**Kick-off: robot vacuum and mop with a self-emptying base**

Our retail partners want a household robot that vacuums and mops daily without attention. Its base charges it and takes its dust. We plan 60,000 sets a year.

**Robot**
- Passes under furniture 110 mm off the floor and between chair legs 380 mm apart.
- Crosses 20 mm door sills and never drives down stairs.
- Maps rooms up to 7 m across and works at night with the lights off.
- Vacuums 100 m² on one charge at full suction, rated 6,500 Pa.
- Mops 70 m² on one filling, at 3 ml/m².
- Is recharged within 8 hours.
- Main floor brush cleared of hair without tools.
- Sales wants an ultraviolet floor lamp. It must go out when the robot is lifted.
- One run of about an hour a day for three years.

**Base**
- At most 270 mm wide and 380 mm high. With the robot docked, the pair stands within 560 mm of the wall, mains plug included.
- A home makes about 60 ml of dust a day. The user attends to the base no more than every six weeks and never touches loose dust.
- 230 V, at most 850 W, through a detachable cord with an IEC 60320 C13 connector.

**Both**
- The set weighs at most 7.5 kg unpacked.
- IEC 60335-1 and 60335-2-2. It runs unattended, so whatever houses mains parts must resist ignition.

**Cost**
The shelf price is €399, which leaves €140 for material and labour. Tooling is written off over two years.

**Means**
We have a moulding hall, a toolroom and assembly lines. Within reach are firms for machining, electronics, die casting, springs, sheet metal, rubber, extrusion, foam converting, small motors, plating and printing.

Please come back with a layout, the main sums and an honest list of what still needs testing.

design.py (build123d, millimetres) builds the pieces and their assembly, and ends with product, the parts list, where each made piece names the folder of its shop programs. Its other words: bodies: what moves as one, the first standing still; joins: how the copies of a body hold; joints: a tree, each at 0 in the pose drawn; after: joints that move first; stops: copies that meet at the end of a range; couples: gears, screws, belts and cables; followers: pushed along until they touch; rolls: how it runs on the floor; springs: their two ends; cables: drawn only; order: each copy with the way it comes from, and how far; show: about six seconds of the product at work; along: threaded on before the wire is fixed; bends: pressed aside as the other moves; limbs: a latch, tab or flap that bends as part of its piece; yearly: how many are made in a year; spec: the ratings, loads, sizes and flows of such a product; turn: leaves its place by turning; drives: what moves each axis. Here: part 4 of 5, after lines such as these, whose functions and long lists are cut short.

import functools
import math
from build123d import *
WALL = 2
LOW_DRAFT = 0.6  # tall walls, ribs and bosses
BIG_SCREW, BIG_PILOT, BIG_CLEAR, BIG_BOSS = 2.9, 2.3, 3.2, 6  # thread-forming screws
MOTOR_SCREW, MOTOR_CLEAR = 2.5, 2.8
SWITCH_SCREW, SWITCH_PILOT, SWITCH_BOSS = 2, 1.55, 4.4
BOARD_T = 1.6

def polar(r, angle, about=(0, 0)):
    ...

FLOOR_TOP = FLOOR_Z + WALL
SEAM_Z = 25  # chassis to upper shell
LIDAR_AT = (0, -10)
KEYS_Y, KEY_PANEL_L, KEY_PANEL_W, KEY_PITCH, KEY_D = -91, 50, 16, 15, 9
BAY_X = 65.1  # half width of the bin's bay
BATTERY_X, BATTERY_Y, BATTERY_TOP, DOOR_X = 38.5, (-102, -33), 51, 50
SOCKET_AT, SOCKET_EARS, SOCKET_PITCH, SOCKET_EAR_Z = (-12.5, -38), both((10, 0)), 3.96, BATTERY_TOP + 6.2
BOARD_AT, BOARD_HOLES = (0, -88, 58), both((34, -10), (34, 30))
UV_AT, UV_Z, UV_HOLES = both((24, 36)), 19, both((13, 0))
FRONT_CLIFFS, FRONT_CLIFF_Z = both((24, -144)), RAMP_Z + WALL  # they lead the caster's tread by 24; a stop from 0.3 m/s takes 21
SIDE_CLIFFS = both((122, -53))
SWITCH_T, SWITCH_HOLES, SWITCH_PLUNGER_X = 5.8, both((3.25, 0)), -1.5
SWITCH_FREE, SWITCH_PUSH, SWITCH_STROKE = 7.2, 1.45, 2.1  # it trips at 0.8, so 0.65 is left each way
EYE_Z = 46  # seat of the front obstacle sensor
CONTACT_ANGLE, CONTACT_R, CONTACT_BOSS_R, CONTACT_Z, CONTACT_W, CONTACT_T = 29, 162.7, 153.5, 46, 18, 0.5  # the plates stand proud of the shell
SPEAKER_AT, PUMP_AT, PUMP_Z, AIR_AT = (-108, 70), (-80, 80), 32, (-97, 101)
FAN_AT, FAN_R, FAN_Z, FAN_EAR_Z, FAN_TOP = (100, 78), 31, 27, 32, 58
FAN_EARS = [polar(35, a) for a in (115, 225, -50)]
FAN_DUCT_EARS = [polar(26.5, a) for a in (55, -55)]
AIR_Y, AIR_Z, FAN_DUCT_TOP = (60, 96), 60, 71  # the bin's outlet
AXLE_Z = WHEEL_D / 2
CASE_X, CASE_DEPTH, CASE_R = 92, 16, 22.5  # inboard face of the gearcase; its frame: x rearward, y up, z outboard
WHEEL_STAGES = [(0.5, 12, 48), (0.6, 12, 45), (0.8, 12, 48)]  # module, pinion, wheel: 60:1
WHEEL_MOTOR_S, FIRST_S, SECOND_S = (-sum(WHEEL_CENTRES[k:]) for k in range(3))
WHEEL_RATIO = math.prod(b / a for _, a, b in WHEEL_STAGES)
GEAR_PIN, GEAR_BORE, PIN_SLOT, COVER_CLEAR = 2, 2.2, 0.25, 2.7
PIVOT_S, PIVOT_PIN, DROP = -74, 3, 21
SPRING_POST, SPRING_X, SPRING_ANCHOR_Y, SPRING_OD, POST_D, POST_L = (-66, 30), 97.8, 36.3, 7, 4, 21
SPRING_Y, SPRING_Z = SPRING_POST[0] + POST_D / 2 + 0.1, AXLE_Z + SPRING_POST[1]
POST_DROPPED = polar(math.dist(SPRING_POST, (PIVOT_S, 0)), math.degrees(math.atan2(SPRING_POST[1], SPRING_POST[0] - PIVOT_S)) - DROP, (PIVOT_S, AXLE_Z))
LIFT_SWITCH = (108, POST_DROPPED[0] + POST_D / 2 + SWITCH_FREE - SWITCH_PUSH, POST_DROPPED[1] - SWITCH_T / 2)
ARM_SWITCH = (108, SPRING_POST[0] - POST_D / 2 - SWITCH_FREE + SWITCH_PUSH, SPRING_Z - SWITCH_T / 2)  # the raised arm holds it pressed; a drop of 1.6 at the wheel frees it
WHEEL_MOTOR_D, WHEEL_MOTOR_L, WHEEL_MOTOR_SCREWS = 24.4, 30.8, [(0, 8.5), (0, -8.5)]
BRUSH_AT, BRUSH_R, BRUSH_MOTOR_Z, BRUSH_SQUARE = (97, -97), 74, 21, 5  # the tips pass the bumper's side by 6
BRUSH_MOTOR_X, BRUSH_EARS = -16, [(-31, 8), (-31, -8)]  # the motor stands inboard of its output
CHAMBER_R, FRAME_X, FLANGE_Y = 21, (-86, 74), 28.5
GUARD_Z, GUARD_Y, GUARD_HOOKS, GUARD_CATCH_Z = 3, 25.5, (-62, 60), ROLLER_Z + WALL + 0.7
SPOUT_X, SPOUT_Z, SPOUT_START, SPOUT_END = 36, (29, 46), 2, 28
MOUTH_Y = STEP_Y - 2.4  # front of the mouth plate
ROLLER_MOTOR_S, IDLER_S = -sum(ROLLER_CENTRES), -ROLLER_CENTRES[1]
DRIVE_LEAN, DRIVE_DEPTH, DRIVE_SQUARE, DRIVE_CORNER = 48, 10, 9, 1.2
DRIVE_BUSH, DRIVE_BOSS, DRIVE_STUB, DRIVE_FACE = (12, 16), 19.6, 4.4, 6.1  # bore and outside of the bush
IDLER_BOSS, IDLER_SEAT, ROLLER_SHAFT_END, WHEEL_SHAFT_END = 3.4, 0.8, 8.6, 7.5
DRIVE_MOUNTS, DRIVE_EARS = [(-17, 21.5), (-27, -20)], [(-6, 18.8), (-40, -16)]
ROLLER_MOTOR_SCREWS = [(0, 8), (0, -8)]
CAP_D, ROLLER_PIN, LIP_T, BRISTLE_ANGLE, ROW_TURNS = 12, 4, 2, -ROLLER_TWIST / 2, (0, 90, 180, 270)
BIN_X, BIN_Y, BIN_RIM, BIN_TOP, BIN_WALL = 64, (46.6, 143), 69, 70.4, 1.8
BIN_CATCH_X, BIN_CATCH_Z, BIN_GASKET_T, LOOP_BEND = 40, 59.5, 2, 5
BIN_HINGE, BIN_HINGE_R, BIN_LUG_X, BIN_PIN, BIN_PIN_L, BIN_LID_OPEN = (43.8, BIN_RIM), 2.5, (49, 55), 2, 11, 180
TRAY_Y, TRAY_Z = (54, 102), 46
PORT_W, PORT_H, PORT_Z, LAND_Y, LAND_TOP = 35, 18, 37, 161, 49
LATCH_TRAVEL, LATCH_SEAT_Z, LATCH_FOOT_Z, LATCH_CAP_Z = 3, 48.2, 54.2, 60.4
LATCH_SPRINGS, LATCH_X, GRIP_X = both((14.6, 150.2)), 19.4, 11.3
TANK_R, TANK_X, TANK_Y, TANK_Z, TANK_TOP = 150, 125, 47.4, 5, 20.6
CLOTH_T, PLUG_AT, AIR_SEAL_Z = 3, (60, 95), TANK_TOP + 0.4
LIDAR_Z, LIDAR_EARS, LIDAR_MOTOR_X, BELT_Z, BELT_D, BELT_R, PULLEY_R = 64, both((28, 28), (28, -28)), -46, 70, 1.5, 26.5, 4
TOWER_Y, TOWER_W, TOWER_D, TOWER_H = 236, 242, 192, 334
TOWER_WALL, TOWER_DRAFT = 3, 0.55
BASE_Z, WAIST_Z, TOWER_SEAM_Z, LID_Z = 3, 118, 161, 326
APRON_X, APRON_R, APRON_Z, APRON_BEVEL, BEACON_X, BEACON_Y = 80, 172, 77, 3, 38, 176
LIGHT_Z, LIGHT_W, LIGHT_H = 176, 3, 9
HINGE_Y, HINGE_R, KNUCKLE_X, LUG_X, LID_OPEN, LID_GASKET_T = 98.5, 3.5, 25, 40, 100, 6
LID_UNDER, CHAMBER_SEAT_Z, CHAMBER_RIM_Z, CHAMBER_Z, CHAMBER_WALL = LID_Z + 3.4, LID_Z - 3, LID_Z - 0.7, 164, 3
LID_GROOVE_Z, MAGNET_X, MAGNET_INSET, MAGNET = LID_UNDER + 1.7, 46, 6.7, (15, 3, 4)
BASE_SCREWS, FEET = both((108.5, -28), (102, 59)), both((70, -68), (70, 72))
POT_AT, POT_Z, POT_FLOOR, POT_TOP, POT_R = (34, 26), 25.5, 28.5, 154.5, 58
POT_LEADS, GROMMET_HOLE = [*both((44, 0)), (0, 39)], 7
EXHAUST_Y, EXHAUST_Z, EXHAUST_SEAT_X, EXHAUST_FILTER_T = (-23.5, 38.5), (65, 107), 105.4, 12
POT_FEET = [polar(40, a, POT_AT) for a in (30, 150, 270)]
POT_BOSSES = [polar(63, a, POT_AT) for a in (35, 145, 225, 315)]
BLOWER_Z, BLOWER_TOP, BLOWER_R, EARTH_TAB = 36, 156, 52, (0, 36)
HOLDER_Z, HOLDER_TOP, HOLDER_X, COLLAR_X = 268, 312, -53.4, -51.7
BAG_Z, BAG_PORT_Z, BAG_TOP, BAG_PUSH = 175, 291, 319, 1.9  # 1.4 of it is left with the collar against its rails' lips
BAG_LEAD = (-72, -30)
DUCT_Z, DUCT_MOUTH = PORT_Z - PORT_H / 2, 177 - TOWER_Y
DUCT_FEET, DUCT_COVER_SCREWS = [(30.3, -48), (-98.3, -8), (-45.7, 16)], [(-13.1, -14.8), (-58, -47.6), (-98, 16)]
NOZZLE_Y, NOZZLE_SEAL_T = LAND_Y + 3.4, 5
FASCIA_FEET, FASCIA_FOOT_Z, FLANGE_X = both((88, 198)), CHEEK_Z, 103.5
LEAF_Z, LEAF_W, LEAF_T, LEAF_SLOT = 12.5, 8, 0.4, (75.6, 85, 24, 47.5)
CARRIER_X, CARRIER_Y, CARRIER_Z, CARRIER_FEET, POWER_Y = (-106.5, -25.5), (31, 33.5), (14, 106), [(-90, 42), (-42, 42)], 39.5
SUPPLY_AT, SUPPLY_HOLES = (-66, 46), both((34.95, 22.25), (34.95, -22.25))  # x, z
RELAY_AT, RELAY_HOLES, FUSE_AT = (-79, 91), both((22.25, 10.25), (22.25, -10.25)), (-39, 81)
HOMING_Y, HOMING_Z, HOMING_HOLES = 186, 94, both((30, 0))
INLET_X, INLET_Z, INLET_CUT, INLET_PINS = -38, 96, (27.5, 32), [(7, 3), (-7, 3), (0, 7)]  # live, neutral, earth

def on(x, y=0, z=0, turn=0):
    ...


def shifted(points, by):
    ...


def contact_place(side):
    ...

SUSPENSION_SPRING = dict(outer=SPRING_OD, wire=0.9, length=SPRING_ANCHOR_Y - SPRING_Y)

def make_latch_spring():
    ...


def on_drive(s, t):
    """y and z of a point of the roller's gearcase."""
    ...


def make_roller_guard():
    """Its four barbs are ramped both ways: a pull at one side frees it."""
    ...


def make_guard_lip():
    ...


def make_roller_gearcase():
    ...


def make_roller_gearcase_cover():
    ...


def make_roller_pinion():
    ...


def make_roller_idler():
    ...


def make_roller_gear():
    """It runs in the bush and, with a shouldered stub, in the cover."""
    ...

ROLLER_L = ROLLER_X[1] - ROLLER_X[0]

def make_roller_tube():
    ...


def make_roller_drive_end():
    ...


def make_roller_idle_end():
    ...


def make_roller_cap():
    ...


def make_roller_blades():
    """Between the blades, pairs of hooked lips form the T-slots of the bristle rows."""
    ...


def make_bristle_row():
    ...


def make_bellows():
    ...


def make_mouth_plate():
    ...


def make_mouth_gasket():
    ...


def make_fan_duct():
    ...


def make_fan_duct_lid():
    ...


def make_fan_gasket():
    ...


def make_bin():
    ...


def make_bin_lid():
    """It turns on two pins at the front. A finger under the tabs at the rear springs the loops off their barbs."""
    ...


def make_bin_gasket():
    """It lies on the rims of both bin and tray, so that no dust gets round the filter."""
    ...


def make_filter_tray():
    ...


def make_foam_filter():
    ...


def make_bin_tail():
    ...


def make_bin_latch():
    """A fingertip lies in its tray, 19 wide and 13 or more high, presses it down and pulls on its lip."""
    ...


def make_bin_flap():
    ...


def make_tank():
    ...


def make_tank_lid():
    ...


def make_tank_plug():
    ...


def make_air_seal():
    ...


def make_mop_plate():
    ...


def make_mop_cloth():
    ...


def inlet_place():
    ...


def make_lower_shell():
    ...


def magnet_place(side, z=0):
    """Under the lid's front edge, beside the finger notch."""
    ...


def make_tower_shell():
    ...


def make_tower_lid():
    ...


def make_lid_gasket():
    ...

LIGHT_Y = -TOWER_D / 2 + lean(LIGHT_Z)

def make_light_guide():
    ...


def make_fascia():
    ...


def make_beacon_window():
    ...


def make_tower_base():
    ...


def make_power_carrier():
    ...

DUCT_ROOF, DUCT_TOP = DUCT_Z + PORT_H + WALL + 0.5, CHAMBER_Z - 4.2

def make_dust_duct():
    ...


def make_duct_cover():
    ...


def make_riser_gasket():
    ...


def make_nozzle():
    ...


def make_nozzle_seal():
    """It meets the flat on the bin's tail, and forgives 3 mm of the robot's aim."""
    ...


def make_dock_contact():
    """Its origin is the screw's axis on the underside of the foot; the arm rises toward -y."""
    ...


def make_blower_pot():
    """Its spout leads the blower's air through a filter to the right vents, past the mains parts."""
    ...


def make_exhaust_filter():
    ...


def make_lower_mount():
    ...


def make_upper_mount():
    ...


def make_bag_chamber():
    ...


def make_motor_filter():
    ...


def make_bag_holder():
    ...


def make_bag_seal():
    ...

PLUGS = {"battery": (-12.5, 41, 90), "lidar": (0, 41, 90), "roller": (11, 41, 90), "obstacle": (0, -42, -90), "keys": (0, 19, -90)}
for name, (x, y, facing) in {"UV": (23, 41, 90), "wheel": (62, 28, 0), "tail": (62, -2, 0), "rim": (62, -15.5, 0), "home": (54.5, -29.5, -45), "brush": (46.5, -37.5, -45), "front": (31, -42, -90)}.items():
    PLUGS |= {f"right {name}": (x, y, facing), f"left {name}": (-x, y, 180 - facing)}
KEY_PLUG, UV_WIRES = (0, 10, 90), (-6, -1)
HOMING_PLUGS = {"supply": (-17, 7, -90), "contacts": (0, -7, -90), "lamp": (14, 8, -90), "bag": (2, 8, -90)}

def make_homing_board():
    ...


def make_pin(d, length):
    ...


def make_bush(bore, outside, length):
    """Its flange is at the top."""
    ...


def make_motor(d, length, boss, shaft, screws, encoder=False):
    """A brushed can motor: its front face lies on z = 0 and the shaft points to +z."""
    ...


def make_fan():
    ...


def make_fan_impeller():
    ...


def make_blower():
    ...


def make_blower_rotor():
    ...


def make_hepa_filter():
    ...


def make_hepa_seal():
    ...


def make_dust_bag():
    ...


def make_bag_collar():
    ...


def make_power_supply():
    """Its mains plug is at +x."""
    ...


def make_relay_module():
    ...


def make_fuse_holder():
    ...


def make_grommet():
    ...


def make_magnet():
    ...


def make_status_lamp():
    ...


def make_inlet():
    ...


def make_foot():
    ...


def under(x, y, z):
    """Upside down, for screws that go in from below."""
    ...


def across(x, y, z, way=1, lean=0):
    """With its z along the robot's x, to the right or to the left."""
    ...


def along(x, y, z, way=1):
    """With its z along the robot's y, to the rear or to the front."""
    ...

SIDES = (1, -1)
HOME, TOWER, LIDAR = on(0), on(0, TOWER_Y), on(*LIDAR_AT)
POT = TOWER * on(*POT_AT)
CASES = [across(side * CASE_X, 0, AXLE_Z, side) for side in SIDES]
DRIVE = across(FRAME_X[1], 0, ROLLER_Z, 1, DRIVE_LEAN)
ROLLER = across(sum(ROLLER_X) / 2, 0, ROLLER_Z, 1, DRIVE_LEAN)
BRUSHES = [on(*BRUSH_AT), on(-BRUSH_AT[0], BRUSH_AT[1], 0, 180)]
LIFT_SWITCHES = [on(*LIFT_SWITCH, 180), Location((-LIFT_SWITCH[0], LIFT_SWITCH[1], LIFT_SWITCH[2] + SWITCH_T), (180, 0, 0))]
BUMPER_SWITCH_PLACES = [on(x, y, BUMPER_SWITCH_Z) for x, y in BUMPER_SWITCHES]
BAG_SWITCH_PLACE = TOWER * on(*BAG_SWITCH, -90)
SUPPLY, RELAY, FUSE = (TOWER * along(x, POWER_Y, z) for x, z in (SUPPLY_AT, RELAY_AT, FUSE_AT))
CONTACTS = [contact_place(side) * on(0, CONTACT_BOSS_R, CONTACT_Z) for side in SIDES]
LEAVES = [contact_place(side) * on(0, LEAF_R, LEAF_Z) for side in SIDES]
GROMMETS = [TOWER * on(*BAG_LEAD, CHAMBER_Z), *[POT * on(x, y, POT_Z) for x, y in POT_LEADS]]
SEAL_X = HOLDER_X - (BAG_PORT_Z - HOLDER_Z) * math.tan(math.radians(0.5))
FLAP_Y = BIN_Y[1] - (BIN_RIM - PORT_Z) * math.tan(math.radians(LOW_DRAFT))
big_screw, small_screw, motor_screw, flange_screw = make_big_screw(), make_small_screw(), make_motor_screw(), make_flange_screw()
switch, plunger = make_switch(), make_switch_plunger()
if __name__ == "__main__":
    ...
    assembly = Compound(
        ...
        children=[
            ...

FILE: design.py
            HOME * make_roller_guard(),  # Roller guard-1
            on(0, 0, GUARD_Z - LIP_T) * make_guard_lip(),  # Guard lip-1
            DRIVE * make_roller_gearcase(),  # Roller gearcase-1
            DRIVE * on(0, 0, DRIVE_DEPTH) * make_roller_gearcase_cover(),  # Roller gearcase cover-1
            *[DRIVE * on(s, t, DRIVE_DEPTH + WALL) * small_screw for s, t in DRIVE_EARS],  # Roller cover screw
            *[DRIVE * on(s, t, WALL) * big_screw for s, t in DRIVE_MOUNTS],  # Roller drive screw
            DRIVE * on(ROLLER_MOTOR_S) * make_motor(27.7, 32.6, 10, 2.3, ROLLER_MOTOR_SCREWS),  # Roller motor-1
            DRIVE * on(ROLLER_MOTOR_S, 0, -2.9) * make_pin(2.3, ROLLER_SHAFT_END + 2.9),  # Roller motor shaft-1
            *[DRIVE * on(ROLLER_MOTOR_S + s, t, WALL) * motor_screw for s, t in ROLLER_MOTOR_SCREWS],  # Roller motor screw
            DRIVE * on(ROLLER_MOTOR_S) * make_roller_pinion(),  # Roller pinion-1
            DRIVE * on(IDLER_S, 0, IDLER_SEAT) * make_pin(GEAR_PIN, 12),  # Idler pin-1
            DRIVE * on(IDLER_S) * make_roller_idler(),  # Roller idler-1
            DRIVE * under(0, 0, WALL) * make_bush(*DRIVE_BUSH, 6),  # Roller bush-1
            DRIVE * make_roller_gear(),  # Roller gear-1
            ROLLER * make_roller_tube(),  # Roller tube-1
            ROLLER * make_roller_blades(),  # Roller blades-1
            *[ROLLER * on(0, 0, 0, turn) * make_bristle_row() for turn in ROW_TURNS],  # Bristle row
            ROLLER * on(0, 0, ROLLER_L / 2) * make_roller_drive_end(),  # Roller drive end-1
            ROLLER * under(0, 0, -ROLLER_L / 2) * make_roller_idle_end(),  # Roller idle end-1
            ROLLER * under(0, 0, -ROLLER_L / 2 - WALL + 6.5) * make_pin(ROLLER_PIN, 12),  # Roller pin-1
            ROLLER * under(0, 0, -ROLLER_L / 2 - WALL - 0.3) * make_roller_cap(),  # Roller cap-1
            HOME * make_bellows(),  # Bellows-1
            HOME * make_mouth_plate(),  # Mouth plate-1
            along(0, MOUTH_Y + WALL, sum(SPOUT_Z) / 2) * make_mouth_gasket(),  # Mouth gasket-1
            on(*FAN_AT) * make_fan(),  # Fan-1
            on(*FAN_AT) * make_fan_impeller(),  # Fan impeller-1
            *[on(x, y, FAN_EAR_Z + WALL) * small_screw for x, y in shifted(FAN_EARS, FAN_AT)],  # Fan screw
            HOME * make_fan_duct(),  # Fan duct-1
            HOME * make_fan_duct_lid(),  # Fan duct lid-1
            *[on(x, y, AIR_Z) * motor_screw for x, y in shifted(FAN_DUCT_EARS, FAN_AT)],  # Fan duct screw
            across(BAY_X + 0.25, FAN_AT[1], (FAN_TOP + FAN_DUCT_TOP + 1.8) / 2, -1) * make_fan_gasket(),  # Fan gasket-1
            HOME * make_bin(),  # Bin-1
            HOME * make_bin_lid(),  # Bin lid-1
            *[across(side * (BIN_LUG_X[0] + 1), *BIN_HINGE, side) * make_pin(BIN_PIN, BIN_PIN_L) for side in SIDES],  # Bin lid pin
            on(0, 0, BIN_TOP - BIN_GASKET_T) * make_bin_gasket(),  # Bin gasket-1
            HOME * make_filter_tray(),  # Filter tray-1
            on(0, 0, TRAY_Z + 1.5) * make_foam_filter(),  # Foam filter-1
            on(0, 0, TRAY_Z + 4.5) * make_hepa_filter(),  # HEPA filter-1
            on(0, 0, TRAY_Z + 4.5) * make_hepa_seal(),  # HEPA seal-1
            HOME * make_bin_tail(),  # Bin tail-1
            Location((0, FLAP_Y, PORT_Z), (-90 - LOW_DRAFT, 0, 0)) * make_bin_flap(),  # Bin flap-1
            HOME * make_bin_latch(),  # Bin latch-1
            *[on(x, y, LATCH_SEAT_Z) * make_latch_spring() for x, y in LATCH_SPRINGS],  # Latch spring
            HOME * make_tank(),  # Tank-1
            HOME * make_tank_lid(),  # Tank lid-1
            on(*PLUG_AT, TANK_TOP) * make_tank_plug(),  # Tank plug-1
            on(*AIR_AT, AIR_SEAL_Z) * make_air_seal(),  # Air seal-1
            HOME * make_mop_plate(),  # Mop plate-1
            HOME * make_mop_cloth(),  # Mop cloth-1
            TOWER * make_tower_base(),  # Tower base-1
            *[TOWER * on(x, y, BASE_Z) * make_foot() for x, y in FEET],  # Foot
            TOWER * make_lower_shell(),  # Lower shell-1
            *[TOWER * under(x, y, BASE_Z) * big_screw for x, y in BASE_SCREWS],  # Base screw
            TOWER * inlet_place() * make_inlet(),  # Mains inlet-1
            HOME * make_fascia(),  # Fascia-1
            *[on(x, y, FASCIA_FOOT_Z + 2.25) * big_screw for x, y in FASCIA_FEET],  # Fascia screw
            along(0, BEACON_Y, HOMING_Z, -1) * make_beacon_window(),  # Beacon window-1
            along(0, HOMING_Y + BOARD_T, HOMING_Z, -1) * make_homing_board(),  # Homing board-1
            *[along(x, HOMING_Y + BOARD_T, HOMING_Z + z) * small_screw for x, z in HOMING_HOLES],  # Homing board screw
            *[place * make_dock_contact() for place in LEAVES],  # Dock contact
            *[place * on(0, 0, LEAF_T) * small_screw for place in LEAVES],  # Dock contact screw
            HOME * make_nozzle(),  # Nozzle-1
            along(0, NOZZLE_Y, PORT_Z, -1) * make_nozzle_seal(),  # Nozzle seal-1
            TOWER * make_dust_duct(),  # Dust duct-1
            TOWER * make_duct_cover(),  # Duct cover-1
            *[TOWER * under(x, y, DUCT_Z - WALL) * big_screw for x, y in DUCT_COVER_SCREWS],  # Duct cover screw
            *[TOWER * on(x, y, DUCT_Z + WALL) * big_screw for x, y in DUCT_FEET],  # Duct screw
            TOWER * on(0, 0, DUCT_TOP) * make_riser_gasket(),  # Riser gasket-1
            TOWER * make_power_carrier(),  # Power carrier-1
            *[TOWER * on(x, y, CARRIER_Z[0] + 2.35) * big_screw for x, y in CARRIER_FEET],  # Carrier screw
            SUPPLY * make_power_supply(),  # Power supply-1
            *[SUPPLY * on(x, y, BOARD_T) * big_screw for x, y in SUPPLY_HOLES],  # Power supply screw
            RELAY * make_relay_module(),  # Relay module-1
            *[RELAY * on(x, y, BOARD_T) * big_screw for x, y in RELAY_HOLES],  # Relay screw
            FUSE * make_fuse_holder(),  # Fuse holder-1
            FUSE * on(0, 0, WALL) * small_screw,  # Fuse holder screw-1
            POT * make_blower_pot(),  # Blower pot-1
            *[TOWER * on(x, y, POT_FLOOR) * big_screw for x, y in POT_FEET],  # Pot screw
            TOWER * across(EXHAUST_SEAT_X, sum(EXHAUST_Y) / 2, sum(EXHAUST_Z) / 2) * make_exhaust_filter(),  # Exhaust filter-1
            POT * make_lower_mount(),  # Lower mount-1
            POT * make_blower(),  # Blower-1
            POT * make_blower_rotor(),  # Blower rotor-1
            POT * make_upper_mount(),  # Upper mount-1
            TOWER * make_tower_shell(),  # Tower shell-1
            TOWER * make_light_guide(),  # Light guide-1
            TOWER * make_status_lamp(),  # Status lamp-1
            TOWER * make_bag_chamber(),  # Bag chamber-1
            *[TOWER * on(x, y, CHAMBER_Z + CHAMBER_WALL) * big_screw for x, y in POT_BOSSES],  # Chamber screw
            POT * on(0, 0, CHAMBER_Z + CHAMBER_WALL) * make_motor_filter(),  # Motor filter-1
            TOWER * make_bag_holder(),  # Bag holder-1
            TOWER * Location((SEAL_X, 0, BAG_PORT_Z), (0, 89.5, 0)) * make_bag_seal(),  # Bag seal-1
            *[place * make_grommet() for place in GROMMETS],  # Grommet
            BAG_SWITCH_PLACE * switch,  # Bag switch-1
            BAG_SWITCH_PLACE * on(0, -BAG_PUSH) * plunger,  # Bag switch plunger-1
            TOWER * make_dust_bag(),  # Dust bag-1
            TOWER * make_bag_collar(),  # Bag collar-1
            TOWER * make_tower_lid(),  # Tower lid-1
            TOWER * on(0, 0, LID_UNDER - LID_GASKET_T) * make_lid_gasket(),  # Lid gasket-1
            *[TOWER * magnet_place(side, z) * make_magnet() for z in (CHAMBER_SEAT_Z, LID_GROOVE_Z - MAGNET[2]) for side in SIDES],  # Lid magnet
            TOWER * across(-LUG_X, HINGE_Y, LID_Z) * make_pin(3, 2 * LUG_X),  # Hinge pin-1
        ]
    )


# ================================================================ product
BLACK, GLOSS, GREY, SMOKE, WHITE = "#1d1d1f plastic", "#070708 plastic", "#3a3b3e plastic", "#101014 plastic", "#ece9df plastic"
UP, DOWN, RIGHT, LEFT, REAR, FRONT = [0, 0, 1], [0, 0, -1], [1, 0, 0], [-1, 0, 0], [0, 1, 0], [0, -1, 0]


def made(material, finish, *names, **more):
    return {name: {"folder": name.lower().replace(" ", "_"), "material": material, "finish": finish, **more} for name in names}


def standard(size, *names, **more):
    return {name: {"bought": size, **more} for name in names}


def unit(size, material, finish, grams, name, **more):
    return {name: {"bought": size, "material": material, "finish": finish, "grams": grams, **more}}


def tapped(points, z0, z1):
    return [{"male": False, "d": MOTOR_SCREW, "pitch": 0.45, "from": [x, y, z0], "to": [x, y, z1]} for x, y in points]


def shank(d, pitch, length):
    return [{"male": True, "d": d, "pitch": pitch, "from": [0, 0, 0], "to": [0, 0, -length]}]


def n(name, first, last=None):
    """Copies 1 to first, or first to last."""
    return [f"{name}-{k}" for k in (range(first, last + 1) if last else range(1, first + 1))]


def ones(*names, k=1):
    return [f"{name}-{k}" for name in names]


def put(copies, way, travel):
    return {"put": [copies] if isinstance(copies, str) else copies, "from": way, "travel": travel}


def group(name, first, *steps):
    return {"group": name, "steps": [{"put": [first] if isinstance(first, str) else first}, *steps]}


def hinge(name, base, at, axis, **more):
    return {"name": name, "type": "hinge", "on": base, "moves": name, "at": list(at), "axis": axis, **more}


def slide(name, base, at, axis, travel, **more):
    return {"name": name, "type": "slide", "on": base, "moves": name, "at": list(at), "axis": axis, "range": [0, travel], **more}


SWITCH = "sealed long-stroke microswitch 13 mm with pin plunger, 2.1 mm of stroke, 1 A 30 V"
WHEEL_MOTOR = "brushed DC motor 370, 14.4 V 5 W, 6000 rpm, with knurled shaft and magnetic encoder"
ROLLER_MOTOR = "brushed DC motor 365, 14.4 V 10 W, 12000 rpm, with knurled shaft"
WHEEL_RPM, ROLLER_RPM = 4900, 10700  # under load
BRUSH_MOTOR = "brushed DC motor with 50:1 gearbox for a side brush, 14.4 V 1 W, 160 rpm"
LIDAR_UNIT = "triangulation lidar module 5 V 2 W, 8 m, with its motor and belt"
FAN = "brushless motor with centrifugal fan and driver, 14.4 V 22 W, 6500 Pa, with brass inserts"
BLOWER = "vacuum blower with universal motor 230 V 800 W and thermal cut-out, with earth tab"
BAG = "dust bag 3.2 l, nonwoven, with card collar and a flap inside that shuts its port"
HEPA = "pleated HEPA filter element 122 x 46 x 9 with foam edge"

pieces = {
    **made("ABS", BLACK, "Chassis", "Upper shell", "Bumper", "Bumper strip", "Battery door", "Right wheel hood", "Left wheel hood"),
    **made("ABS", BLACK, "Right gearcase cover", "Left gearcase cover", "Roller frame", "Roller gearcase", "Mouth plate", "Fan duct", "Fan duct lid"),
    **made("ABS", BLACK, "Bin tail", "Tank", "Tank lid", "Mop plate", "Bag holder"),
    **made("ABS", GREY, "Wheel hub", "Roller guard", "Roller tube", "Roller drive end", "Roller idle end", "Filter tray", "Bin latch"),
    **made("ABS", "clear", "Bin", "Bin lid"),
    **made("ABS V0", BLACK, "Tower base", "Lower shell", "Tower shell", "Bag chamber", "Power carrier", "Dust duct"),
    **made("ABS", "#2a2a2c plastic", "Tower lid"),
    **made("ABS V0", GLOSS, "Fascia"),
    **made("PC-ABS", GLOSS, "Turret ring", "Turret cap"),
    **made("PC", GLOSS, "Top plate"),
    **made("PC", SMOKE, "Bumper band", "Beacon window"),
    **made("PC", GREY, "Key panel"),
    **made("PC", "white plastic", "Light guide"),
    **made("PC", "clear", "Duct cover"),
    **made("PP V0", GREY, "Blower pot"),
    **made("acetal (POM)", BLACK, "Right gearcase", "Left gearcase"),
    **made("acetal (POM)", WHITE, "Wheel pinion", "Second gear", "Roller pinion", "Roller gear", "Roller cap"),
    **made("PA6", "#e2d9bd plastic", "First gear", "Output gear", "Roller idler"),
    **made("PA6", BLACK, "Caster cup", "Brush hub", "Roller gearcase cover"),
    **made("PA6", GREY, "Caster wheel"),
    **made("TPE", "#2c2c2e rubber", "Tyre", "Nozzle"),
    **made("rubber NR", "#d9641e rubber", "Roller blades"),
    **made("rubber EPDM", "black rubber", "Bellows", "Guard lip", "Bin flap", "Lower mount", "Upper mount"),
    **made("silicone", "#2c2c2e rubber", "Tank plug"),
    **made("silicone", "#2c2c2e translucent rubber", "Keypad"),
    **made("foam", "dark grey foam", "Battery pad", "Mouth gasket", "Fan gasket", "Air seal", "Foam filter", "Riser gasket", "Motor filter", "Lid gasket"),
    **made("foam", "dark grey foam", "Bin gasket", "Nozzle seal", "Bag seal", "Exhaust filter"),
    **made("fabric", "#5aa9dc fabric", "Mop cloth"),  # microfibre
    **made("aluminium 5052-H32", "#333437 anodised aluminium", "Cap disc"),
    **made("brass C260", "nickel", "Robot contact"),
    **made("phosphor bronze", "nickel", "Dock contact", flexible=True),
    **made("stainless steel 304", "stainless steel", "Suspension spring", "Bumper spring", "Latch spring"),
    **made("FR4", "green", "Main board", "Key board", "UV board", "Homing board"),
    **standard("TAPPING 2.9x9.5", "Shell screw", "Hood screw", "Wheel screw", "Roller drive screw", "Base screw", "Fascia screw", "Duct cover screw", "Duct screw", "Pot screw", "Chamber screw"),
    **standard("TAPPING 2.9x9.5", "Carrier screw", "Power supply screw", "Relay screw"),
    **standard("TAPPING 2.2x6.5", "Key board screw", "Lidar screw", "Strip screw", "UV screw", "Contact screw", "Door screw", "Board screw", "Pump screw", "Gearcase screw"),
    **standard("TAPPING 2.2x6.5", "Gearmotor screw", "Roller cover screw", "Fan screw", "Homing board screw", "Dock contact screw", "Fuse holder screw", "Socket screw"),
    **standard("TAPPING 2.2x19", "Turret screw"),
    **standard("ISO7045 M2.5x5", "Wheel motor screw", "Roller motor screw", "Fan duct screw"),  # set with thread locker
    **unit("pan head screw M2.5 x 8 with locking patch", "steel", "zinc steel", 0.5, "Brush screw", threads=shank(MOTOR_SCREW, 0.45, 8)),
    **unit("pan head screw for plastics 2 x 10", "steel", "zinc steel", 0.3, "Switch screw", threads=shank(SWITCH_SCREW, -0.9, 10)),
    **unit("washer-head screw for plastics 2.9 x 8, head 11", "steel", "zinc steel", 1.6, "Lug screw", threads=shank(BIG_SCREW, -1.3, 8)),
    # What is pressed into plastic has a knurl, which stands 0.1 proud and isn't drawn
    **unit("steel pin 2 x 18, knurled at one end", "steel", "steel", 0.45, "Gear pin"),
    **unit("steel pin 2 x 12, knurled at one end", "steel", "steel", 0.3, "Idler pin"),
    **unit("steel pin 4 x 12, knurled at one end", "stainless steel", "stainless steel", 1.2, "Roller pin"),
    **unit("hinge pin 3 x 28, knurled at one end", "steel", "steel", 1.5, "Arm pin"),
    **unit("hinge pin 2 x 11, knurled at one end", "stainless steel", "stainless steel", 0.3, "Bin lid pin"),
    **unit("hinge pin 3 x 80, knurled at one end", "stainless steel", "stainless steel", 4.4, "Hinge pin"),
    **unit("plain steel pin 3 x 18", "stainless steel", "stainless steel", 1, "Caster axle"),
    **standard("DIN6799 3.2", "Caster clip"),
    **standard("FOOT 10x3", "Foot"),

    **unit("grooved clevis pin 4 x 19, knurled under the head", "stainless steel", "stainless steel", 2.2, "Caster stem"),
    **unit("flanged sintered bronze bush 8 x 12 x 8", "sintered bronze", "bronze", 3.7, "Wheel bush"),
    **unit("flanged sintered bronze bush 12 x 16 x 6", "sintered bronze", "bronze", 4, "Roller bush"),
    **standard(SWITCH, "Bumper switch", "Lift switch", "Arm switch", "Bag switch", material="pbt", finish="black plastic", grams=0.5),
    **standard(SWITCH, "Bumper switch plunger", "Lift switch plunger", "Arm switch plunger", "Bag switch plunger", material="pbt", finish="red plastic", grams=0.01),
    **unit(WHEEL_MOTOR, "steel", "zinc steel", 54, "Wheel motor", threads=tapped(WHEEL_MOTOR_SCREWS, 0, -4)),
    **unit(WHEEL_MOTOR, "steel", "steel", 3, "Wheel motor shaft"),
    **unit(ROLLER_MOTOR, "steel", "zinc steel", 62, "Roller motor", threads=tapped(ROLLER_MOTOR_SCREWS, 0, -4)),
    **unit(ROLLER_MOTOR, "steel", "steel", 0.5, "Roller motor shaft"),
    **unit(BRUSH_MOTOR, "steel", "zinc steel", 43, "Brush gearmotor"),
    **unit(BRUSH_MOTOR, "acetal", WHITE, 2, "Brush shaft", threads=tapped([(0, 0)], 6, 14)),
    **unit("nylon bristle tuft 62 mm", "PA6", "black plastic", 0.5, "Bristle tuft", flexible=True),
    **unit("nylon strip brush 8 x 144 with T backing", "PA6", "black plastic", 2, "Bristle row"),
    **unit(LIDAR_UNIT, "PC", "black plastic", 88, "Lidar base"),
    **unit(LIDAR_UNIT, "steel", "steel", 5, "Lidar bearing outer ring"),
    **unit(LIDAR_UNIT, "steel", "steel", 3, "Lidar bearing inner ring"),
    **unit(LIDAR_UNIT, "PC", GLOSS, 70, "Lidar head"),
    **unit(LIDAR_UNIT, "acetal", WHITE, 1, "Lidar pulley"),
    **unit(LIDAR_UNIT, "rubber", "#d9641e rubber", 0.5, "Lidar belt"),
    **unit(FAN, "PBT", GREY, 130, "Fan", threads=tapped(FAN_DUCT_EARS, FAN_TOP, FAN_TOP - 4)),
    **unit(FAN, "PBT", WHITE, 20, "Fan impeller"),
    **unit(BLOWER, "steel", "zinc steel", 720, "Blower"),
    **unit(BLOWER, "steel", "aluminium", 330, "Blower rotor"),
    **unit("lithium-ion battery pack 4S2P 14.8 V 5200 mAh with protection board, thermistor and contact pads", "PVC", "#2a62c9 plastic", 400, "Battery"),
    **unit("battery connector with three sprung contacts, 3.96 pitch, 7 A", "PBT", "black plastic", 1.5, "Battery socket"),
    **unit("miniature diaphragm air pump 5 V 1 W", "PBT", WHITE, 28, "Pump"),
    **unit("silicone hose 3.4 x 5.4, 68 long", "silicone", "clear", 1.2, "Air hose", tube=5.4),
    **unit("mylar loudspeaker 28 mm, 8 ohm, 0.5 W", "steel", "zinc steel", 5.5, "Speaker"),
    **unit("infrared cliff sensor 3.3 V", "PC", SMOKE, 2, "Cliff sensor"),
    **unit("time-of-flight laser obstacle sensor 3.3 V", "PC", SMOKE, 7, "Obstacle sensor"),
    **unit("infrared receiver 38 kHz 3.3 V in a shade", "PC", SMOKE, 1, "Homing receiver"),
    **unit("quartz glass 19 x 10 x 1", "glass", "clear", 0.4, "UV window"),
    **unit(HEPA, "PET", "white paper", 9, "HEPA filter"),
    **unit(HEPA, "foam", "dark grey foam", 0.3, "HEPA seal"),
    **unit(BAG, "fabric", "white fabric", 20, "Dust bag"),
    **unit(BAG, "card", "#b79a6b card", 5, "Bag collar"),
    **unit("open frame power supply 230 V to 24 V, 1.25 A, 30 W", "circuit board", "green circuit board", 68, "Power supply"),
    **unit("relay module, coil 24 V 15 mA, contact 16 A 250 V", "circuit board", "blue circuit board", 17, "Relay module"),
    **unit("covered fuse holder 5 x 20, 250 V, with a slow fuse of 1.6 A", "PBT", "black plastic", 4, "Fuse holder"),
    **unit("slit sealing grommet, hole 7, panel 3", "silicone", "black rubber", 0.35, "Grommet"),
    **unit("neodymium bar magnet 15 x 3 x 4, N42", "steel", "nickel", 1.4, "Lid magnet"),
    **unit("white LED module 24 V 5 mA", "FR4", "white plastic", 0.5, "Status lamp"),
    **unit("IEC appliance inlet C14, 10 A, with fuse, snap-in, 3 mm panel", "pa6", "black plastic", 17, "Mains inlet"),  # slow fuse of 5 A
}


def wheel_module(k, side, name):
    """Bodies, joints, gearing and assembly of one wheel module."""
    hand, way, back = name.capitalize(), [side, 0, 0], [-side, 0, 0]
    hood, case, cover = ones(f"{hand} wheel hood", f"{hand} gearcase", f"{hand} gearcase cover")
    motor, shaft, pinion, first, second, output, bush, hub, tyre, screw = ones("Wheel motor", "Wheel motor shaft", "Wheel pinion", "First gear", "Second gear", "Output gear", "Wheel bush", "Wheel hub", "Tyre", "Wheel screw", k=k)
    pin, spring, switch, plunger, arm_switch, arm_plunger = ones("Arm pin", "Suspension spring", "Lift switch", "Lift switch plunger", "Arm switch", "Arm switch plunger", k=k)
    pins, motor_screws, case_screws = n("Gear pin", 2 * k - 1, 2 * k), n("Wheel motor screw", 2 * k - 1, 2 * k), n("Gearcase screw", 3 * k - 2, 3 * k)
    arm, wheel, x = f"{name} arm", f"{name} wheel", side * (CASE_X + CASE_DEPTH / 2)
    train = [(wheel, output, 0), (f"{name} second gear", second, SECOND_S), (f"{name} first gear", first, FIRST_S), (f"{name} rotor", pinion, WHEEL_MOTOR_S)]
    return {
        "bodies": {arm: [case, cover, motor, bush, *pins, *motor_screws, *case_screws], wheel: [output, hub, tyre, screw], train[1][0]: [second], train[2][0]: [first], train[3][0]: [shaft, pinion], f"{name} lift switch": [plunger], f"{name} arm switch": [arm_plunger]},
        "joins": [[pinion, shaft, "press"], [bush, cover, "press"], [tyre, hub, "press"], [pin, hood, "press"], *[[p, case, "press"] for p in pins]],
        "joints": [
            hinge(arm, "robot", (x, PIVOT_S, AXLE_Z), LEFT, range=[0, DROP], lifted=True),
            *[hinge(joint, arm, (x, s, AXLE_Z), RIGHT) for joint, _, s in train],
            slide(f"{name} lift switch", "robot", (side * (LIFT_SWITCH[0] - SWITCH_PLUNGER_X), LIFT_SWITCH[1] - SWITCH_FREE, POST_DROPPED[1]), REAR, SWITCH_STROKE),
            slide(f"{name} arm switch", "robot", (side * (ARM_SWITCH[0] + SWITCH_PLUNGER_X), ARM_SWITCH[1] + SWITCH_FREE - 2, SPRING_Z), REAR, SWITCH_PUSH),
        ],
        "stops": [{"joint": arm, "at": 0, "between": [cover, hood]}, {"joint": arm, "at": DROP, "between": [case, hood]}],
        "couples": [{"follows": b[0], "drive": a[0], "ratio": -big / small, "between": [b[1], a[1]]} for a, b, (_, small, big) in zip(train, train[1:], WHEEL_STAGES[::-1])],
        "followers": [{"joint": f"{name} lift switch", "between": [plunger, case], "toward": -1}, {"joint": f"{name} arm switch", "between": [arm_plunger, case], "toward": 1}],
        "springs": [{"copy": spring, "from": [arm, [side * SPRING_X, SPRING_Y, SPRING_Z]], "to": ["robot", [side * SPRING_X, SPRING_Y + SUSPENSION_SPRING["length"], SPRING_Z]]}],
        "drives": [{"joint": wheel, "by": [motor, shaft], "rated": 0.2, "peak": 0.6, "speed": round(6 * WHEEL_RPM / WHEEL_RATIO), "brake": False}],
        "order": [
            group(f"{name} cover", cover, put(bush, way, 12)),
            group(wheel, hub, put(tyre, way, 22)),
            group(arm, case, put([motor, shaft], back, 14), put(motor_screws, way, 22), put(pinion, way, 18), put(pins, way, 22), put(first, way, 20), put(second, way, 20), put(output, way, 20),
                  put(f"@{name} cover", way, 20), put(case_screws, way, 12), put(spring, way, 24), put(f"@{wheel}", way, 18), put(screw, way, 16)),
            group(f"{name} module", hood, put([switch, plunger, arm_switch, arm_plunger], DOWN, 50), put([*n("Switch screw", 2 * k + 3, 2 * k + 4), *n("Switch screw", 2 * k + 9, 2 * k + 10)], DOWN, 50), put(f"@{arm}", DOWN, 60), put(pin, way, 32)),  # then the spring's rear hook is drawn over the hood's bar
        ],
    }


modules = [wheel_module(1, 1, "right"), wheel_module(2, -1, "left")]
of_wheels = lambda key: [entry for module in modules for entry in module[key]]
roller_motor_at, idler_at = [(FRAME_X[1] + 5, *on_drive(s, 0)) for s in (ROLLER_MOTOR_S, IDLER_S)]
tank_pieces = ones("Tank", "Tank lid", "Tank plug", "Air seal", "Mop plate", "Mop cloth")
bin_pieces = [*ones("Bin", "Filter tray", "Foam filter", "HEPA filter", "HEPA seal", "Bin tail", "Bin flap"), *n("Latch spring", 2), *n("Bin lid pin", 2)]
tower_pieces = [
    *ones("Tower base", "Lower shell", "Mains inlet", "Fascia", "Beacon window", "Homing board", "Nozzle", "Dust duct", "Duct cover", "Riser gasket", "Blower pot", "Lower mount", "Blower"),
    *ones("Power carrier", "Power supply", "Relay module", "Fuse holder", "Fuse holder screw", "Nozzle seal", "Bag seal", "Exhaust filter"), *n("Grommet", 4),
    *ones("Upper mount", "Tower shell", "Light guide", "Status lamp", "Bag chamber", "Motor filter", "Bag holder", "Bag switch", "Hinge pin"),
    *n("Foot", 4), *n("Base screw", 4), *n("Fascia screw", 2), *n("Homing board screw", 2), *n("Dock contact", 2), *n("Dock contact screw", 2),
    *n("Duct cover screw", 3), *n("Duct screw", 3), *n("Pot screw", 3), *n("Chamber screw", 4),
    *n("Carrier screw", 2), *n("Power supply screw", 4), *n("Relay screw", 4), *n("Switch screw", 9, 10), *n("Lid magnet", 2),
]  # fmt: skip

order = [
    *of_wheels("order"),
    group("caster wheel", "Caster wheel-1", put("Caster axle-1", RIGHT, 20)),
    group("caster", "Caster cup-1", put("Caster stem-1", DOWN, 36), put("@caster wheel", DOWN, 16)),
    *[group(f"brush {k}", f"Brush hub-{k}", put(n("Bristle tuft", 3 * k - 2, 3 * k), DOWN, 8)) for k in (1, 2)],
    group("roller", "Roller tube-1", put("Roller blades-1", RIGHT, 150), *[{"put": [row], "from": way, "travel": 12} for row, way in zip(n("Bristle row", 4), [[0, *polar(1, turn - DRIVE_LEAN)] for turn in ROW_TURNS])],
          put("Roller drive end-1", RIGHT, 12), put("Roller idle end-1", LEFT, 12), put("Roller pin-1", LEFT, 10), put("Roller cap-1", LEFT, 10)),
    group("roller drive", "Roller gearcase-1", put("Roller bush-1", LEFT, 10), put(ones("Roller motor", "Roller motor shaft"), LEFT, 14), put(n("Roller motor screw", 2), RIGHT, 16), put("Roller pinion-1", RIGHT, 10),
          put("Idler pin-1", RIGHT, 14), put("Roller gear-1", RIGHT, 28), put("Roller idler-1", RIGHT, 14), put("Roller gearcase cover-1", RIGHT, 6), put(n("Roller cover screw", 2), RIGHT, 10)),
    group("guard", "Roller guard-1", put("Guard lip-1", DOWN, 5)),
    group("roller unit", "Roller frame-1", put("@roller", DOWN, 24), put("@roller drive", RIGHT, 40), put(n("Roller drive screw", 2), RIGHT, 22), put("@guard", DOWN, 28),
          put("Bellows-1", REAR, 24), put("Mouth plate-1", REAR, 14), put("Mouth gasket-1", REAR, 5)),
    group("fan duct", "Fan duct-1", put("Fan duct lid-1", UP, 5), put("Fan gasket-1", LEFT, 5)),
    group("bumper", "Bumper-1", put("Bumper band-1", FRONT, 170), put("Bumper strip-1", DOWN, 14), put(n("Strip screw", 4), DOWN, 14), put(n("Bumper spring", 2), REAR, 8)),
    group("bin tail", "Bin tail-1", put("@latch", FRONT, 26)),
    group("bin lid", "Bin lid-1", put("Bin gasket-1", DOWN, 14)),
    group("bin", "Bin-1", put("Bin flap-1", REAR, 5), put("@bin tail", REAR, 10), put("Filter tray-1", UP, 28), put("Foam filter-1", UP, 26), put(ones("HEPA filter", "HEPA seal"), UP, 24), put("@bin lid", UP, 14),
          put("Bin lid pin-1", RIGHT, 16), put("Bin lid pin-2", LEFT, 16)),
    group("tank", "Tank-1", put("Tank lid-1", UP, 6), put("Tank plug-1", UP, 10), put("Air seal-1", UP, 4), put("Mop plate-1", DOWN, 8), put("Mop cloth-1", DOWN, 5)),
    group("top", "Upper shell-1", put("Top plate-1", UP, 6), put("Key panel-1", UP, 6), put("Turret ring-1", UP, 8), put("Turret cap-1", UP, 6), put(n("Turret screw", 4), DOWN, 24), put("Cap disc-1", UP, 4),
          put("Keypad-1", DOWN, 14), put("Key board-1", DOWN, 8), put(n("Key board screw", 2), DOWN, 10),
          put(ones("Lidar base", "Lidar bearing outer ring", "Lidar bearing inner ring", "Lidar head", "Lidar pulley", "Lidar belt"), DOWN, 70), put(n("Lidar screw", 4), DOWN, 10), put(n("Homing receiver", 2), DOWN, 36)),
    group("fascia", "Fascia-1", put("Beacon window-1", FRONT, 36), put("Homing board-1", REAR, 20), put(n("Homing board screw", 2), REAR, 20), put("Nozzle-1", FRONT, 30), put("Nozzle seal-1", FRONT, 20)),
    group("duct", "Dust duct-1", put("Duct cover-1", DOWN, 5), put(n("Duct cover screw", 3), DOWN, 12), put("Riser gasket-1", UP, 5)),
    group("lid", "Tower lid-1", put("Lid gasket-1", DOWN, 12), put(n("Lid magnet", 3, 4), DOWN, 12)),
    group("pot", "Blower pot-1", put(n("Grommet", 2, 4), UP, 8), put("Exhaust filter-1", RIGHT, 16)),
    group("bag chamber", "Bag chamber-1", put("Grommet-1", UP, 8)),
    group("bag holder", "Bag holder-1", put("Bag seal-1", RIGHT, 10), put(ones("Bag switch", "Bag switch plunger"), UP, 10), put(n("Switch screw", 9, 10), UP, 12)),
    # The leads of the lamp and the bag switch are plugged in while this group is held over the open tower
    group("tower top", "Tower shell-1", put("Light guide-1", REAR, 8), put("Status lamp-1", REAR, 5), put(n("Lid magnet", 2), UP, 8), put("@bag chamber", UP, 170), put("@bag holder", UP, 60)),
    group("tower", "Tower base-1", put(n("Foot", 4), DOWN, 5), put(n("Dock contact", 2), UP, 10), put(n("Dock contact screw", 2), UP, 10), put("@duct", UP, 40), put(n("Duct screw", 3), UP, 12),
          put("@fascia", FRONT, 60), put(n("Fascia screw", 2), UP, 12), put("Power carrier-1", UP, 160), put(n("Carrier screw", 2), UP, 12),
          put(ones("Power supply", "Relay module", "Fuse holder"), REAR, 30), put([*n("Power supply screw", 4), *n("Relay screw", 4), "Fuse holder screw-1"], REAR, 30), put("@pot", UP, 150), put(n("Pot screw", 3), UP, 12),
          put("Lower mount-1", UP, 140), put(ones("Blower", "Blower rotor"), UP, 135), put("Upper mount-1", UP, 24), put("Lower shell-1", UP, 170), put(n("Base screw", 4), DOWN, 12), put("Mains inlet-1", REAR, 40),
          put("@tower top", UP, 12), put(n("Chamber screw", 4), UP, 12), put("Motor filter-1", UP, 165),
          put(ones("Dust bag", "Bag collar"), UP, 155), put("@lid", UP, 12), put("Hinge pin-1", RIGHT, 85)),
    {"put": ["Chassis-1"]},
    put([*n("Cliff sensor", 4), *n("UV window", 2), "Speaker-1", "Obstacle sensor-1"], UP, 70),
    put([*n("UV board", 2), *n("Robot contact", 2), "Pump-1", "Battery socket-1"], UP, 60),
    put([*n("UV screw", 4), *n("Contact screw", 2), *n("Pump screw", 2), *n("Socket screw", 2)], UP, 10),
    put("Air hose-1", UP, 24),
    *[put(ones("Bumper switch", "Bumper switch plunger", k=k), UP, 50) for k in (1, 2)],
    put(n("Switch screw", 4), UP, 12),
    put("@caster", DOWN, 32),
    {"put": ["Caster clip-1"], "path": [[6, 0, 0], [0, 0, 40]]},
    *[put(ones("Brush gearmotor", "Brush shaft", k=k), UP, 70) for k in (1, 2)],
    put(n("Gearmotor screw", 4), UP, 10),
    put("@roller unit", UP, 80),
    put("@right module", UP, 80),
    put("@left module", UP, 80),
    put(n("Hood screw", 6), UP, 12),
    put(ones("Fan", "Fan impeller"), UP, 50),
    put(n("Fan screw", 3), UP, 10),
    put("@fan duct", UP, 20),
    put(n("Fan duct screw", 2), UP, 10),
    put("@bumper", UP, 60),
    put(n("Lug screw", 4), UP, 12),
    put("Main board-1", UP, 20),
    put(n("Board screw", 4), UP, 10),
    put("@bin", REAR, 135),
    put("@top", UP, 60),
    put(n("Shell screw", 8), DOWN, 66),
    put("Battery pad-1", DOWN, 44),
    put("Battery-1", DOWN, 44),
    put("Battery door-1", DOWN, 8),
    put(n("Door screw", 4), DOWN, 10),
    put("@brush 1", DOWN, 8),
    put("@brush 2", DOWN, 8),
    put(n("Brush screw", 2), DOWN, 10),
    put("@tank", REAR, 120),
    put("@tower", REAR, 60),
]
order.insert(0, group("latch", "Bin latch-1", put(n("Latch spring", 2), DOWN, 8)))


def mouth(name, aside=0, out=6):
    """A plug's mouth on the main board, and the corner to which its lead runs straight out."""
    x, y, facing = PLUGS[name]
    at = polar(aside, facing + 90, (x, y + BOARD_AT[1]))
    return [(*polar(reach, facing, at), BOARD_AT[2] + BOARD_T + 2.4) for reach in (0, out)]


def homing_plug(name, aside=0):
    x, z, _ = HOMING_PLUGS[name]
    return [(x + aside, HOMING_Y + BOARD_T + reach, HOMING_Z + z) for reach in (5, 14)]


def spot(place, *point):
    return tuple((place * Pos(*point)).position)


def lead(d, colour, *corners, body="robot", end=None):
    """A cable from corner to corner, bent as gently as the runs between them allow; it may end on another body."""
    points = [Vector(corner) for corner in corners]
    runs = [b - a for a, b in zip(points, points[1:])]
    turns = [0, *(math.tan(math.radians(a.get_angle(b)) / 2) + 0.001 for a, b in zip(runs, runs[1:])), 0]
    radii = [0.97 * run.length / (a + b) for run, a, b in zip(runs, turns, turns[1:])]
    through = [(points[0], runs[0])]
    for k in range(1, len(runs)):
        reach = turns[k] * min(radii[k - 1], radii[k], 10 * d)
        through += [(points[k] - runs[k - 1].normalized() * reach, runs[k - 1]), (points[k] + runs[k].normalized() * reach, runs[k])]
    through = [(p, way) for (p, way), (after, _) in zip(through, through[1:] + [(points[-1], None)]) if (after - p).length > 1 or p == points[0]] + [(points[-1], runs[-1])]
    bodies = [body] * (len(through) - 1) + [end or body]
    return {"d": d, "finish": f"{colour} plastic", "through": [[b, [round(c, 2) for c in p], [round(c, 2) for c in way.normalized()]] for b, (p, way) in zip(bodies, through)]}


def pair(d, colour, *corners, **bodies):
    """Two cores side by side: the coloured one out, and a black one back."""
    middle = lead(2 * d, colour, *corners, **bodies)["through"]
    before, cores = Vector(middle[0][2]), ([], [])
    aside = (Vector(1, 0, 0) if abs(before.Z) > 0.9 else before.cross(Vector(0, 0, 1))).normalized()
    for body, point, way in middle:
        aside, before = aside - (before + Vector(way)) * aside.dot(Vector(way)) / (1 + before.dot(Vector(way))), Vector(way)
        for core, side in zip(cores, SIDES):
            core.append([body, [round(c, 2) for c in Vector(point) + aside * side * (d + 0.05) / 2], way])
    return [{"d": d, "finish": f"{finish} plastic", "through": core} for finish, core in zip((colour, "black"), cores)]


def rim(side, z, *more):
    """Round the wheel hood and a shell post, to the rear."""
    return [(side * x, y, z) for x, y in (polar(r, angle) for r, angle in ((151, -37), (151, -20), (151, -4), (157, 8), (153, 22), *more))]


def along_rim(side, socket, aside, z, *more):
    """From a side plug of the main board."""
    return [*mouth(socket, side * aside), (side * 82, -91 + aside, z), *rim(side, z, *more)]


def harness(k, side, name):
    """The leads that both sides of the robot have."""
    hand = lambda *points: [(side * x, y, z) for x, y, z in points]
    plug = lambda socket, aside=0, out=6: mouth(f"{name} {socket}", side * aside, out)
    encoder, brush = spot(CASES[k], WHEEL_MOTOR_S, side * 8.6, -WHEEL_MOTOR_L - 6), spot(BRUSHES[k], BRUSH_MOTOR_X, -8 * side, BRUSH_MOTOR_Z + 33)
    lift, bump = spot(LIFT_SWITCHES[k], 0, -5, SWITCH_T / 2), spot(BUMPER_SWITCH_PLACES[k], 0, -5, SWITCH_T / 2)
    lamp = spot(under(*UV_AT[k], UV_Z + BOARD_T), *UV_WIRES, 0)
    return [
        *pair(1.2, "red", *plug("wheel", -5, 13), *hand((75, -68, 46), (45, -70, 45), (45, *encoder[1:])), encoder, end=f"{name} arm"),
        *pair(0.8, "white", *plug("wheel", 7, 10), *hand((80, -40, 70.2), (108, -40, 70.2), (108, -28, 70.2), (108, -28, lift[2])), lift),
        *pair(0.8, "white", *plug("wheel", 4, 10), *hand((80, -43.5, 70.2), (97, -43.5, 70.2), (97, ARM_SWITCH[1] - 3.2, 70.2), (102.4, ARM_SWITCH[1] - 3.2, SPRING_Z))),
        *pair(0.9, "red", *plug("brush"), *hand((66, -125, 63)), (*brush[:2], 63), brush),
        *pair(1, "yellow", *plug("front", -2, 10), *hand((*FRONT_CLIFFS[0], 46), (*FRONT_CLIFFS[0], FRONT_CLIFF_Z + 10))),
        *pair(0.8, "white", *plug("front", 2, 7), (bump[0], -137, 50), (bump[0], -133, 42), (bump[0], -133, bump[2]), bump),
        *pair(1, "yellow", *plug("rim"), *hand((72, -98, 61), (98, -100, 61), (123, -86, 52), (*SIDE_CLIFFS[0], 38), (*SIDE_CLIFFS[0], FLOOR_TOP + 10))),
        *pair(0.9, "yellow", *plug("home"), *hand((72, -119, 68), (96, -101, 68)), *rim(side, 66, (154, 36), (149, 50)), spot(contact_place(side), side * 5, 157.5, 54)),
        lead(1.6, "red" if side < 0 else "black", *along_rim(side, f"{name} tail", 3, 63, (154, 36), (154, 50)), spot(CONTACTS[k], side * 3.2, 0, CONTACT_T)),
        *pair(0.8, "blue", *plug("UV"), *hand((31, -33, 61), (29, 5, 55), (43.5, 36, 55), (43.5, lamp[1], 25.4)), (*lamp[:2], 25.4), lamp),
    ]


def in_tower(d, colour, *corners, kind=lead):
    return kind(d, colour, *corners, body="dock")


tower = lambda *points: [spot(TOWER, *point) for point in points]
tab = lambda k, up, out: [spot(TOWER * inlet_place(), INLET_PINS[k][0], INLET_PINS[k][1] + up, -32 - reach) for reach in (0, out)]
pin = lambda end, pole, out=12: [spot(SUPPLY, end * 35.1, pole * 3.96, 11 + reach) for reach in (0, out)]
into_pot = lambda k: [spot(POT, *POT_LEADS[k], z) for z in (14, POT_Z - 2, POT_FLOOR + 2, 42)]
bag_hole = spot(TOWER, *BAG_LEAD)[:2]

# Rails. Mains 230 V 4 A: inlet with its 5 A fuse -> 16 A relay -> blower, whose frame is earthed. The mains cord is left out
#   24 V 1.25 A: 1.6 A fuse -> power supply -> homing board -> sprung contacts -> main board. Its LT3652 charger takes 0.8 A, gives 1 A up to 16.8 V, watches the
#     pack's thermistor and wakes a flat pack, all without the controller. The dock also feeds the 5 V converter through a diode, and a diode at the charger's input blocks the way back.
#   14.8 V 5 A: battery with its protection -> its socket -> fuse -> main switch (P-FETs, closed by the power key and then held by the controller) -> bridges,
#     side brushes and fan. 5 V 2 A and 3.3 V 0.5 A are made from it on the main board. Switched off, the robot draws under 0.1 mA.
# Wheels: a DRV8871 each, limited to 0.64 A, which is 0.6 N m; their encoders and the lift and arm switches go to timer and port pins (wheel plugs). Shorting the bridge brakes them.
# Roller: DRV8871, 2 A peak, behind a shunt with its monitor and a resettable fuse (roller plug). Side brushes: an AO3400A and a shunt each (brush plugs). A jam stops them.
# Pump, UV lamps and lidar motor: an AO3400A each (left tail, UV and lidar plugs). Lidar: switched 5 V, and a serial port of the navigation computer.
# Fan: its own driver, with PWM in and speed out (right tail plug). Speaker: PAM8302 (left tail plug). Obstacle sensor: I2C.
# Cliff sensors: analogue inputs (front and rim plugs). Bumper switches and homing receivers: port pins (front and home plugs).
# There is no stop button: a key, a lift switch or a lost lidar pulse turns all bridges and the UV lamps off.
# A freed arm switch, or a cliff sensor that loses the floor, turns the UV lamps off at once.
# The homing board closes the blower's relay only with the robot docked and the bag switch pressed.
cables = [
    *harness(0, 1, "right"),
    *harness(1, -1, "left"),
    *[lead(d, colour, *mouth("battery", -k * SOCKET_PITCH, 9), (SOCKET_AT[0] + k * SOCKET_PITCH, SOCKET_AT[1], BATTERY_TOP + 3.5)) for k, d, colour in ((1, 1.7, "red"), (0, 1, "white"), (-1, 1.7, "black"))],
    # The leads of the lidar, the keys and the homing receivers have plugs of their own, and the slack to tilt the upper shell up and pull them
    *pair(1, "red", *mouth("lidar", 0, 5), (10, -28, 55), (16, 33, 55), (0, 33, LIDAR_Z - 2.2), (0, LIDAR_AT[1] + 27, LIDAR_Z - 2.2)),
    *pair(1.2, "red", *mouth("roller"), *[spot(DRIVE, ROLLER_MOTOR_S - 6.9, 0, z) for z in (-54, -35.6)], end="roller frame"),
    *pair(0.8, "yellow", *mouth("obstacle", 0, 7), (0, -143, EYE_Z + 14)),
    lead(0.6, "white", *[(0, BOARD_AT[1] + PLUGS["keys"][1], z) for z in (63.8, 71.5)], (44, -60, 71.5), (44, -74, 71.5), *[(0, KEYS_Y + KEY_PLUG[1] + out, 66.5) for out in (6, 0)]),
    *pair(1.2, "red", *along_rim(1, "right tail", -2, 59.5), (132, 70, 66), (126, 82, 66), (124, 86, FAN_TOP)),
    *pair(0.9, "red", *along_rim(-1, "left tail", -1, 60), (-116, 60, 52), (PUMP_AT[0], 48, 41), (PUMP_AT[0], PUMP_AT[1] - 21, 41)),
    *pair(0.8, "blue", *along_rim(-1, "left tail", -4, 57.5), *[(SPEAKER_AT[0] - 13, SPEAKER_AT[1], SEAM_Z + z) for z in (20, 5)]),
    in_tower(2, "brown", *tab(0, 1.5, 15), spot(RELAY, 24, -5, 6)),
    in_tower(2, "brown", *tab(0, -1.5, 15), spot(FUSE, -9, -4.5, 6)),
    in_tower(2, "brown", *[spot(FUSE, 8.5, 0, z) for z in (12, 23)], *pin(1, -1)[::-1]),
    in_tower(2, "blue", *tab(1, 1.5, 11), *tower((-25, 54, 86), (-25, 66, 62)), *pin(1, 1, 15)[::-1]),
    in_tower(2, "brown", *[spot(RELAY, x, 0, 6) for x in (24, 40)], *tower((-20, 53, 93), (-20, 53, 14)), *into_pot(1), *tower((-6, 26, BLOWER_Z + 20))),
    in_tower(2, "blue", *tab(1, -1.5, 12), *tower((-18, 57, 83), (-18, 58, 14)), *into_pot(0), *tower((74, 26, BLOWER_Z + 20))),
    in_tower(2, "green", *tab(2, 0, 12), *tower((-18, 55, 103), (-14, 64, 80), (-14, 64, 14)), *into_pot(2), spot(POT, *EARTH_TAB, BLOWER_Z + 32)),
    *[in_tower(1.6, colour, *pin(-1, pole), *tower((-98 - pole, 60, 111 + pole), (-98 - pole, -28, 111 + pole), (-36, -27, 101 + pole)), *homing_plug("supply", 1 + pole)[::-1]) for pole, colour in zip(SIDES, ("black", "red"))],
    *in_tower(0.8, "orange", *[spot(RELAY, -20.5, 0, z) for z in (11.5, 20)], *tower((-102, 58, 115), (-102, -31, 115), (-38, -30, 104)), *homing_plug("supply", -2)[::-1], kind=pair),
    *[in_tower(1.6, colour, *homing_plug("contacts", side), (side * 62, 197, 64), (side * 68, 182, 48), (side * 77, 172, 37), *[spot(leaf, 0, 3.2, z) for z in (18, LEAF_T)]) for side, leaf, colour in zip(SIDES, LEAVES, ("black", "red"))],
    # The last two leads lie in loops, with 100 of slack
    *in_tower(0.8, "white", *homing_plug("lamp"), (12, 201, 124), (70, 180, 132), (60, 158, 142), (0, 150, 146), (0, 150, LIGHT_Z - 9), (0, TOWER_Y + LIGHT_Y + TOWER_WALL + 4, LIGHT_Z - 3), kind=pair),
    *in_tower(1, "white", *homing_plug("bag"), (0, 201, 126), (30, 172, 134), (-20, 162, 138), (*bag_hole, 138), (*bag_hole, CHAMBER_Z - 2), (*bag_hole, HOLDER_TOP + SWITCH_T / 2), spot(BAG_SWITCH_PLACE, 33, -14, SWITCH_T / 2), *[spot(BAG_SWITCH_PLACE, 0, y, SWITCH_T / 2) for y in (-14, -5)], kind=pair),
]

product = {
    "name": "Robot vacuum and mop with lidar and self-emptying tower",
    "yearly": 60000,
    "pieces": pieces,
    "bodies": {
        "robot": ["Chassis-1"],
        **{body: copies for module in modules for body, copies in module["bodies"].items()},
        "caster": ones("Caster cup", "Caster stem", "Caster clip", "Caster axle"),
        "caster wheel": ["Caster wheel-1"],
        **{f"{name} brush": [*ones("Brush shaft", "Brush hub", "Brush screw", k=k), *n("Bristle tuft", 3 * k - 2, 3 * k)] for k, name in ((1, "right"), (2, "left"))},
        "roller frame": [*ones("Roller frame", "Roller guard", "Guard lip", "Roller gearcase", "Roller gearcase cover", "Roller motor", "Idler pin", "Roller bush", "Roller cap"), *n("Roller cover screw", 2), *n("Roller drive screw", 2), *n("Roller motor screw", 2)],
        "roller": [*ones("Roller gear", "Roller tube", "Roller blades", "Roller drive end", "Roller idle end", "Roller pin"), *n("Bristle row", 4)],
        "roller idler": ["Roller idler-1"],
        "roller rotor": ones("Roller motor shaft", "Roller pinion"),
        "lidar": ones("Lidar head", "Lidar bearing inner ring"),
        "lidar rotor": ["Lidar pulley-1"],
        "fan": ["Fan impeller-1"],
        "bumper": [*ones("Bumper", "Bumper band", "Bumper strip"), *n("Strip screw", 4)],
        "right bumper switch": ["Bumper switch plunger-1"],
        "left bumper switch": ["Bumper switch plunger-2"],
        "bin": bin_pieces,
        "bin latch": ["Bin latch-1"],
        "bin lid": ones("Bin lid", "Bin gasket"),
        "tank": tank_pieces,
        "dock": tower_pieces,
        "bag": ones("Bag collar", "Dust bag"),
        "bag switch": ["Bag switch plunger-1"],
        "lid": [*ones("Tower lid", "Lid gasket"), *n("Lid magnet", 3, 4)],
        "blower": ["Blower rotor-1"],
    },
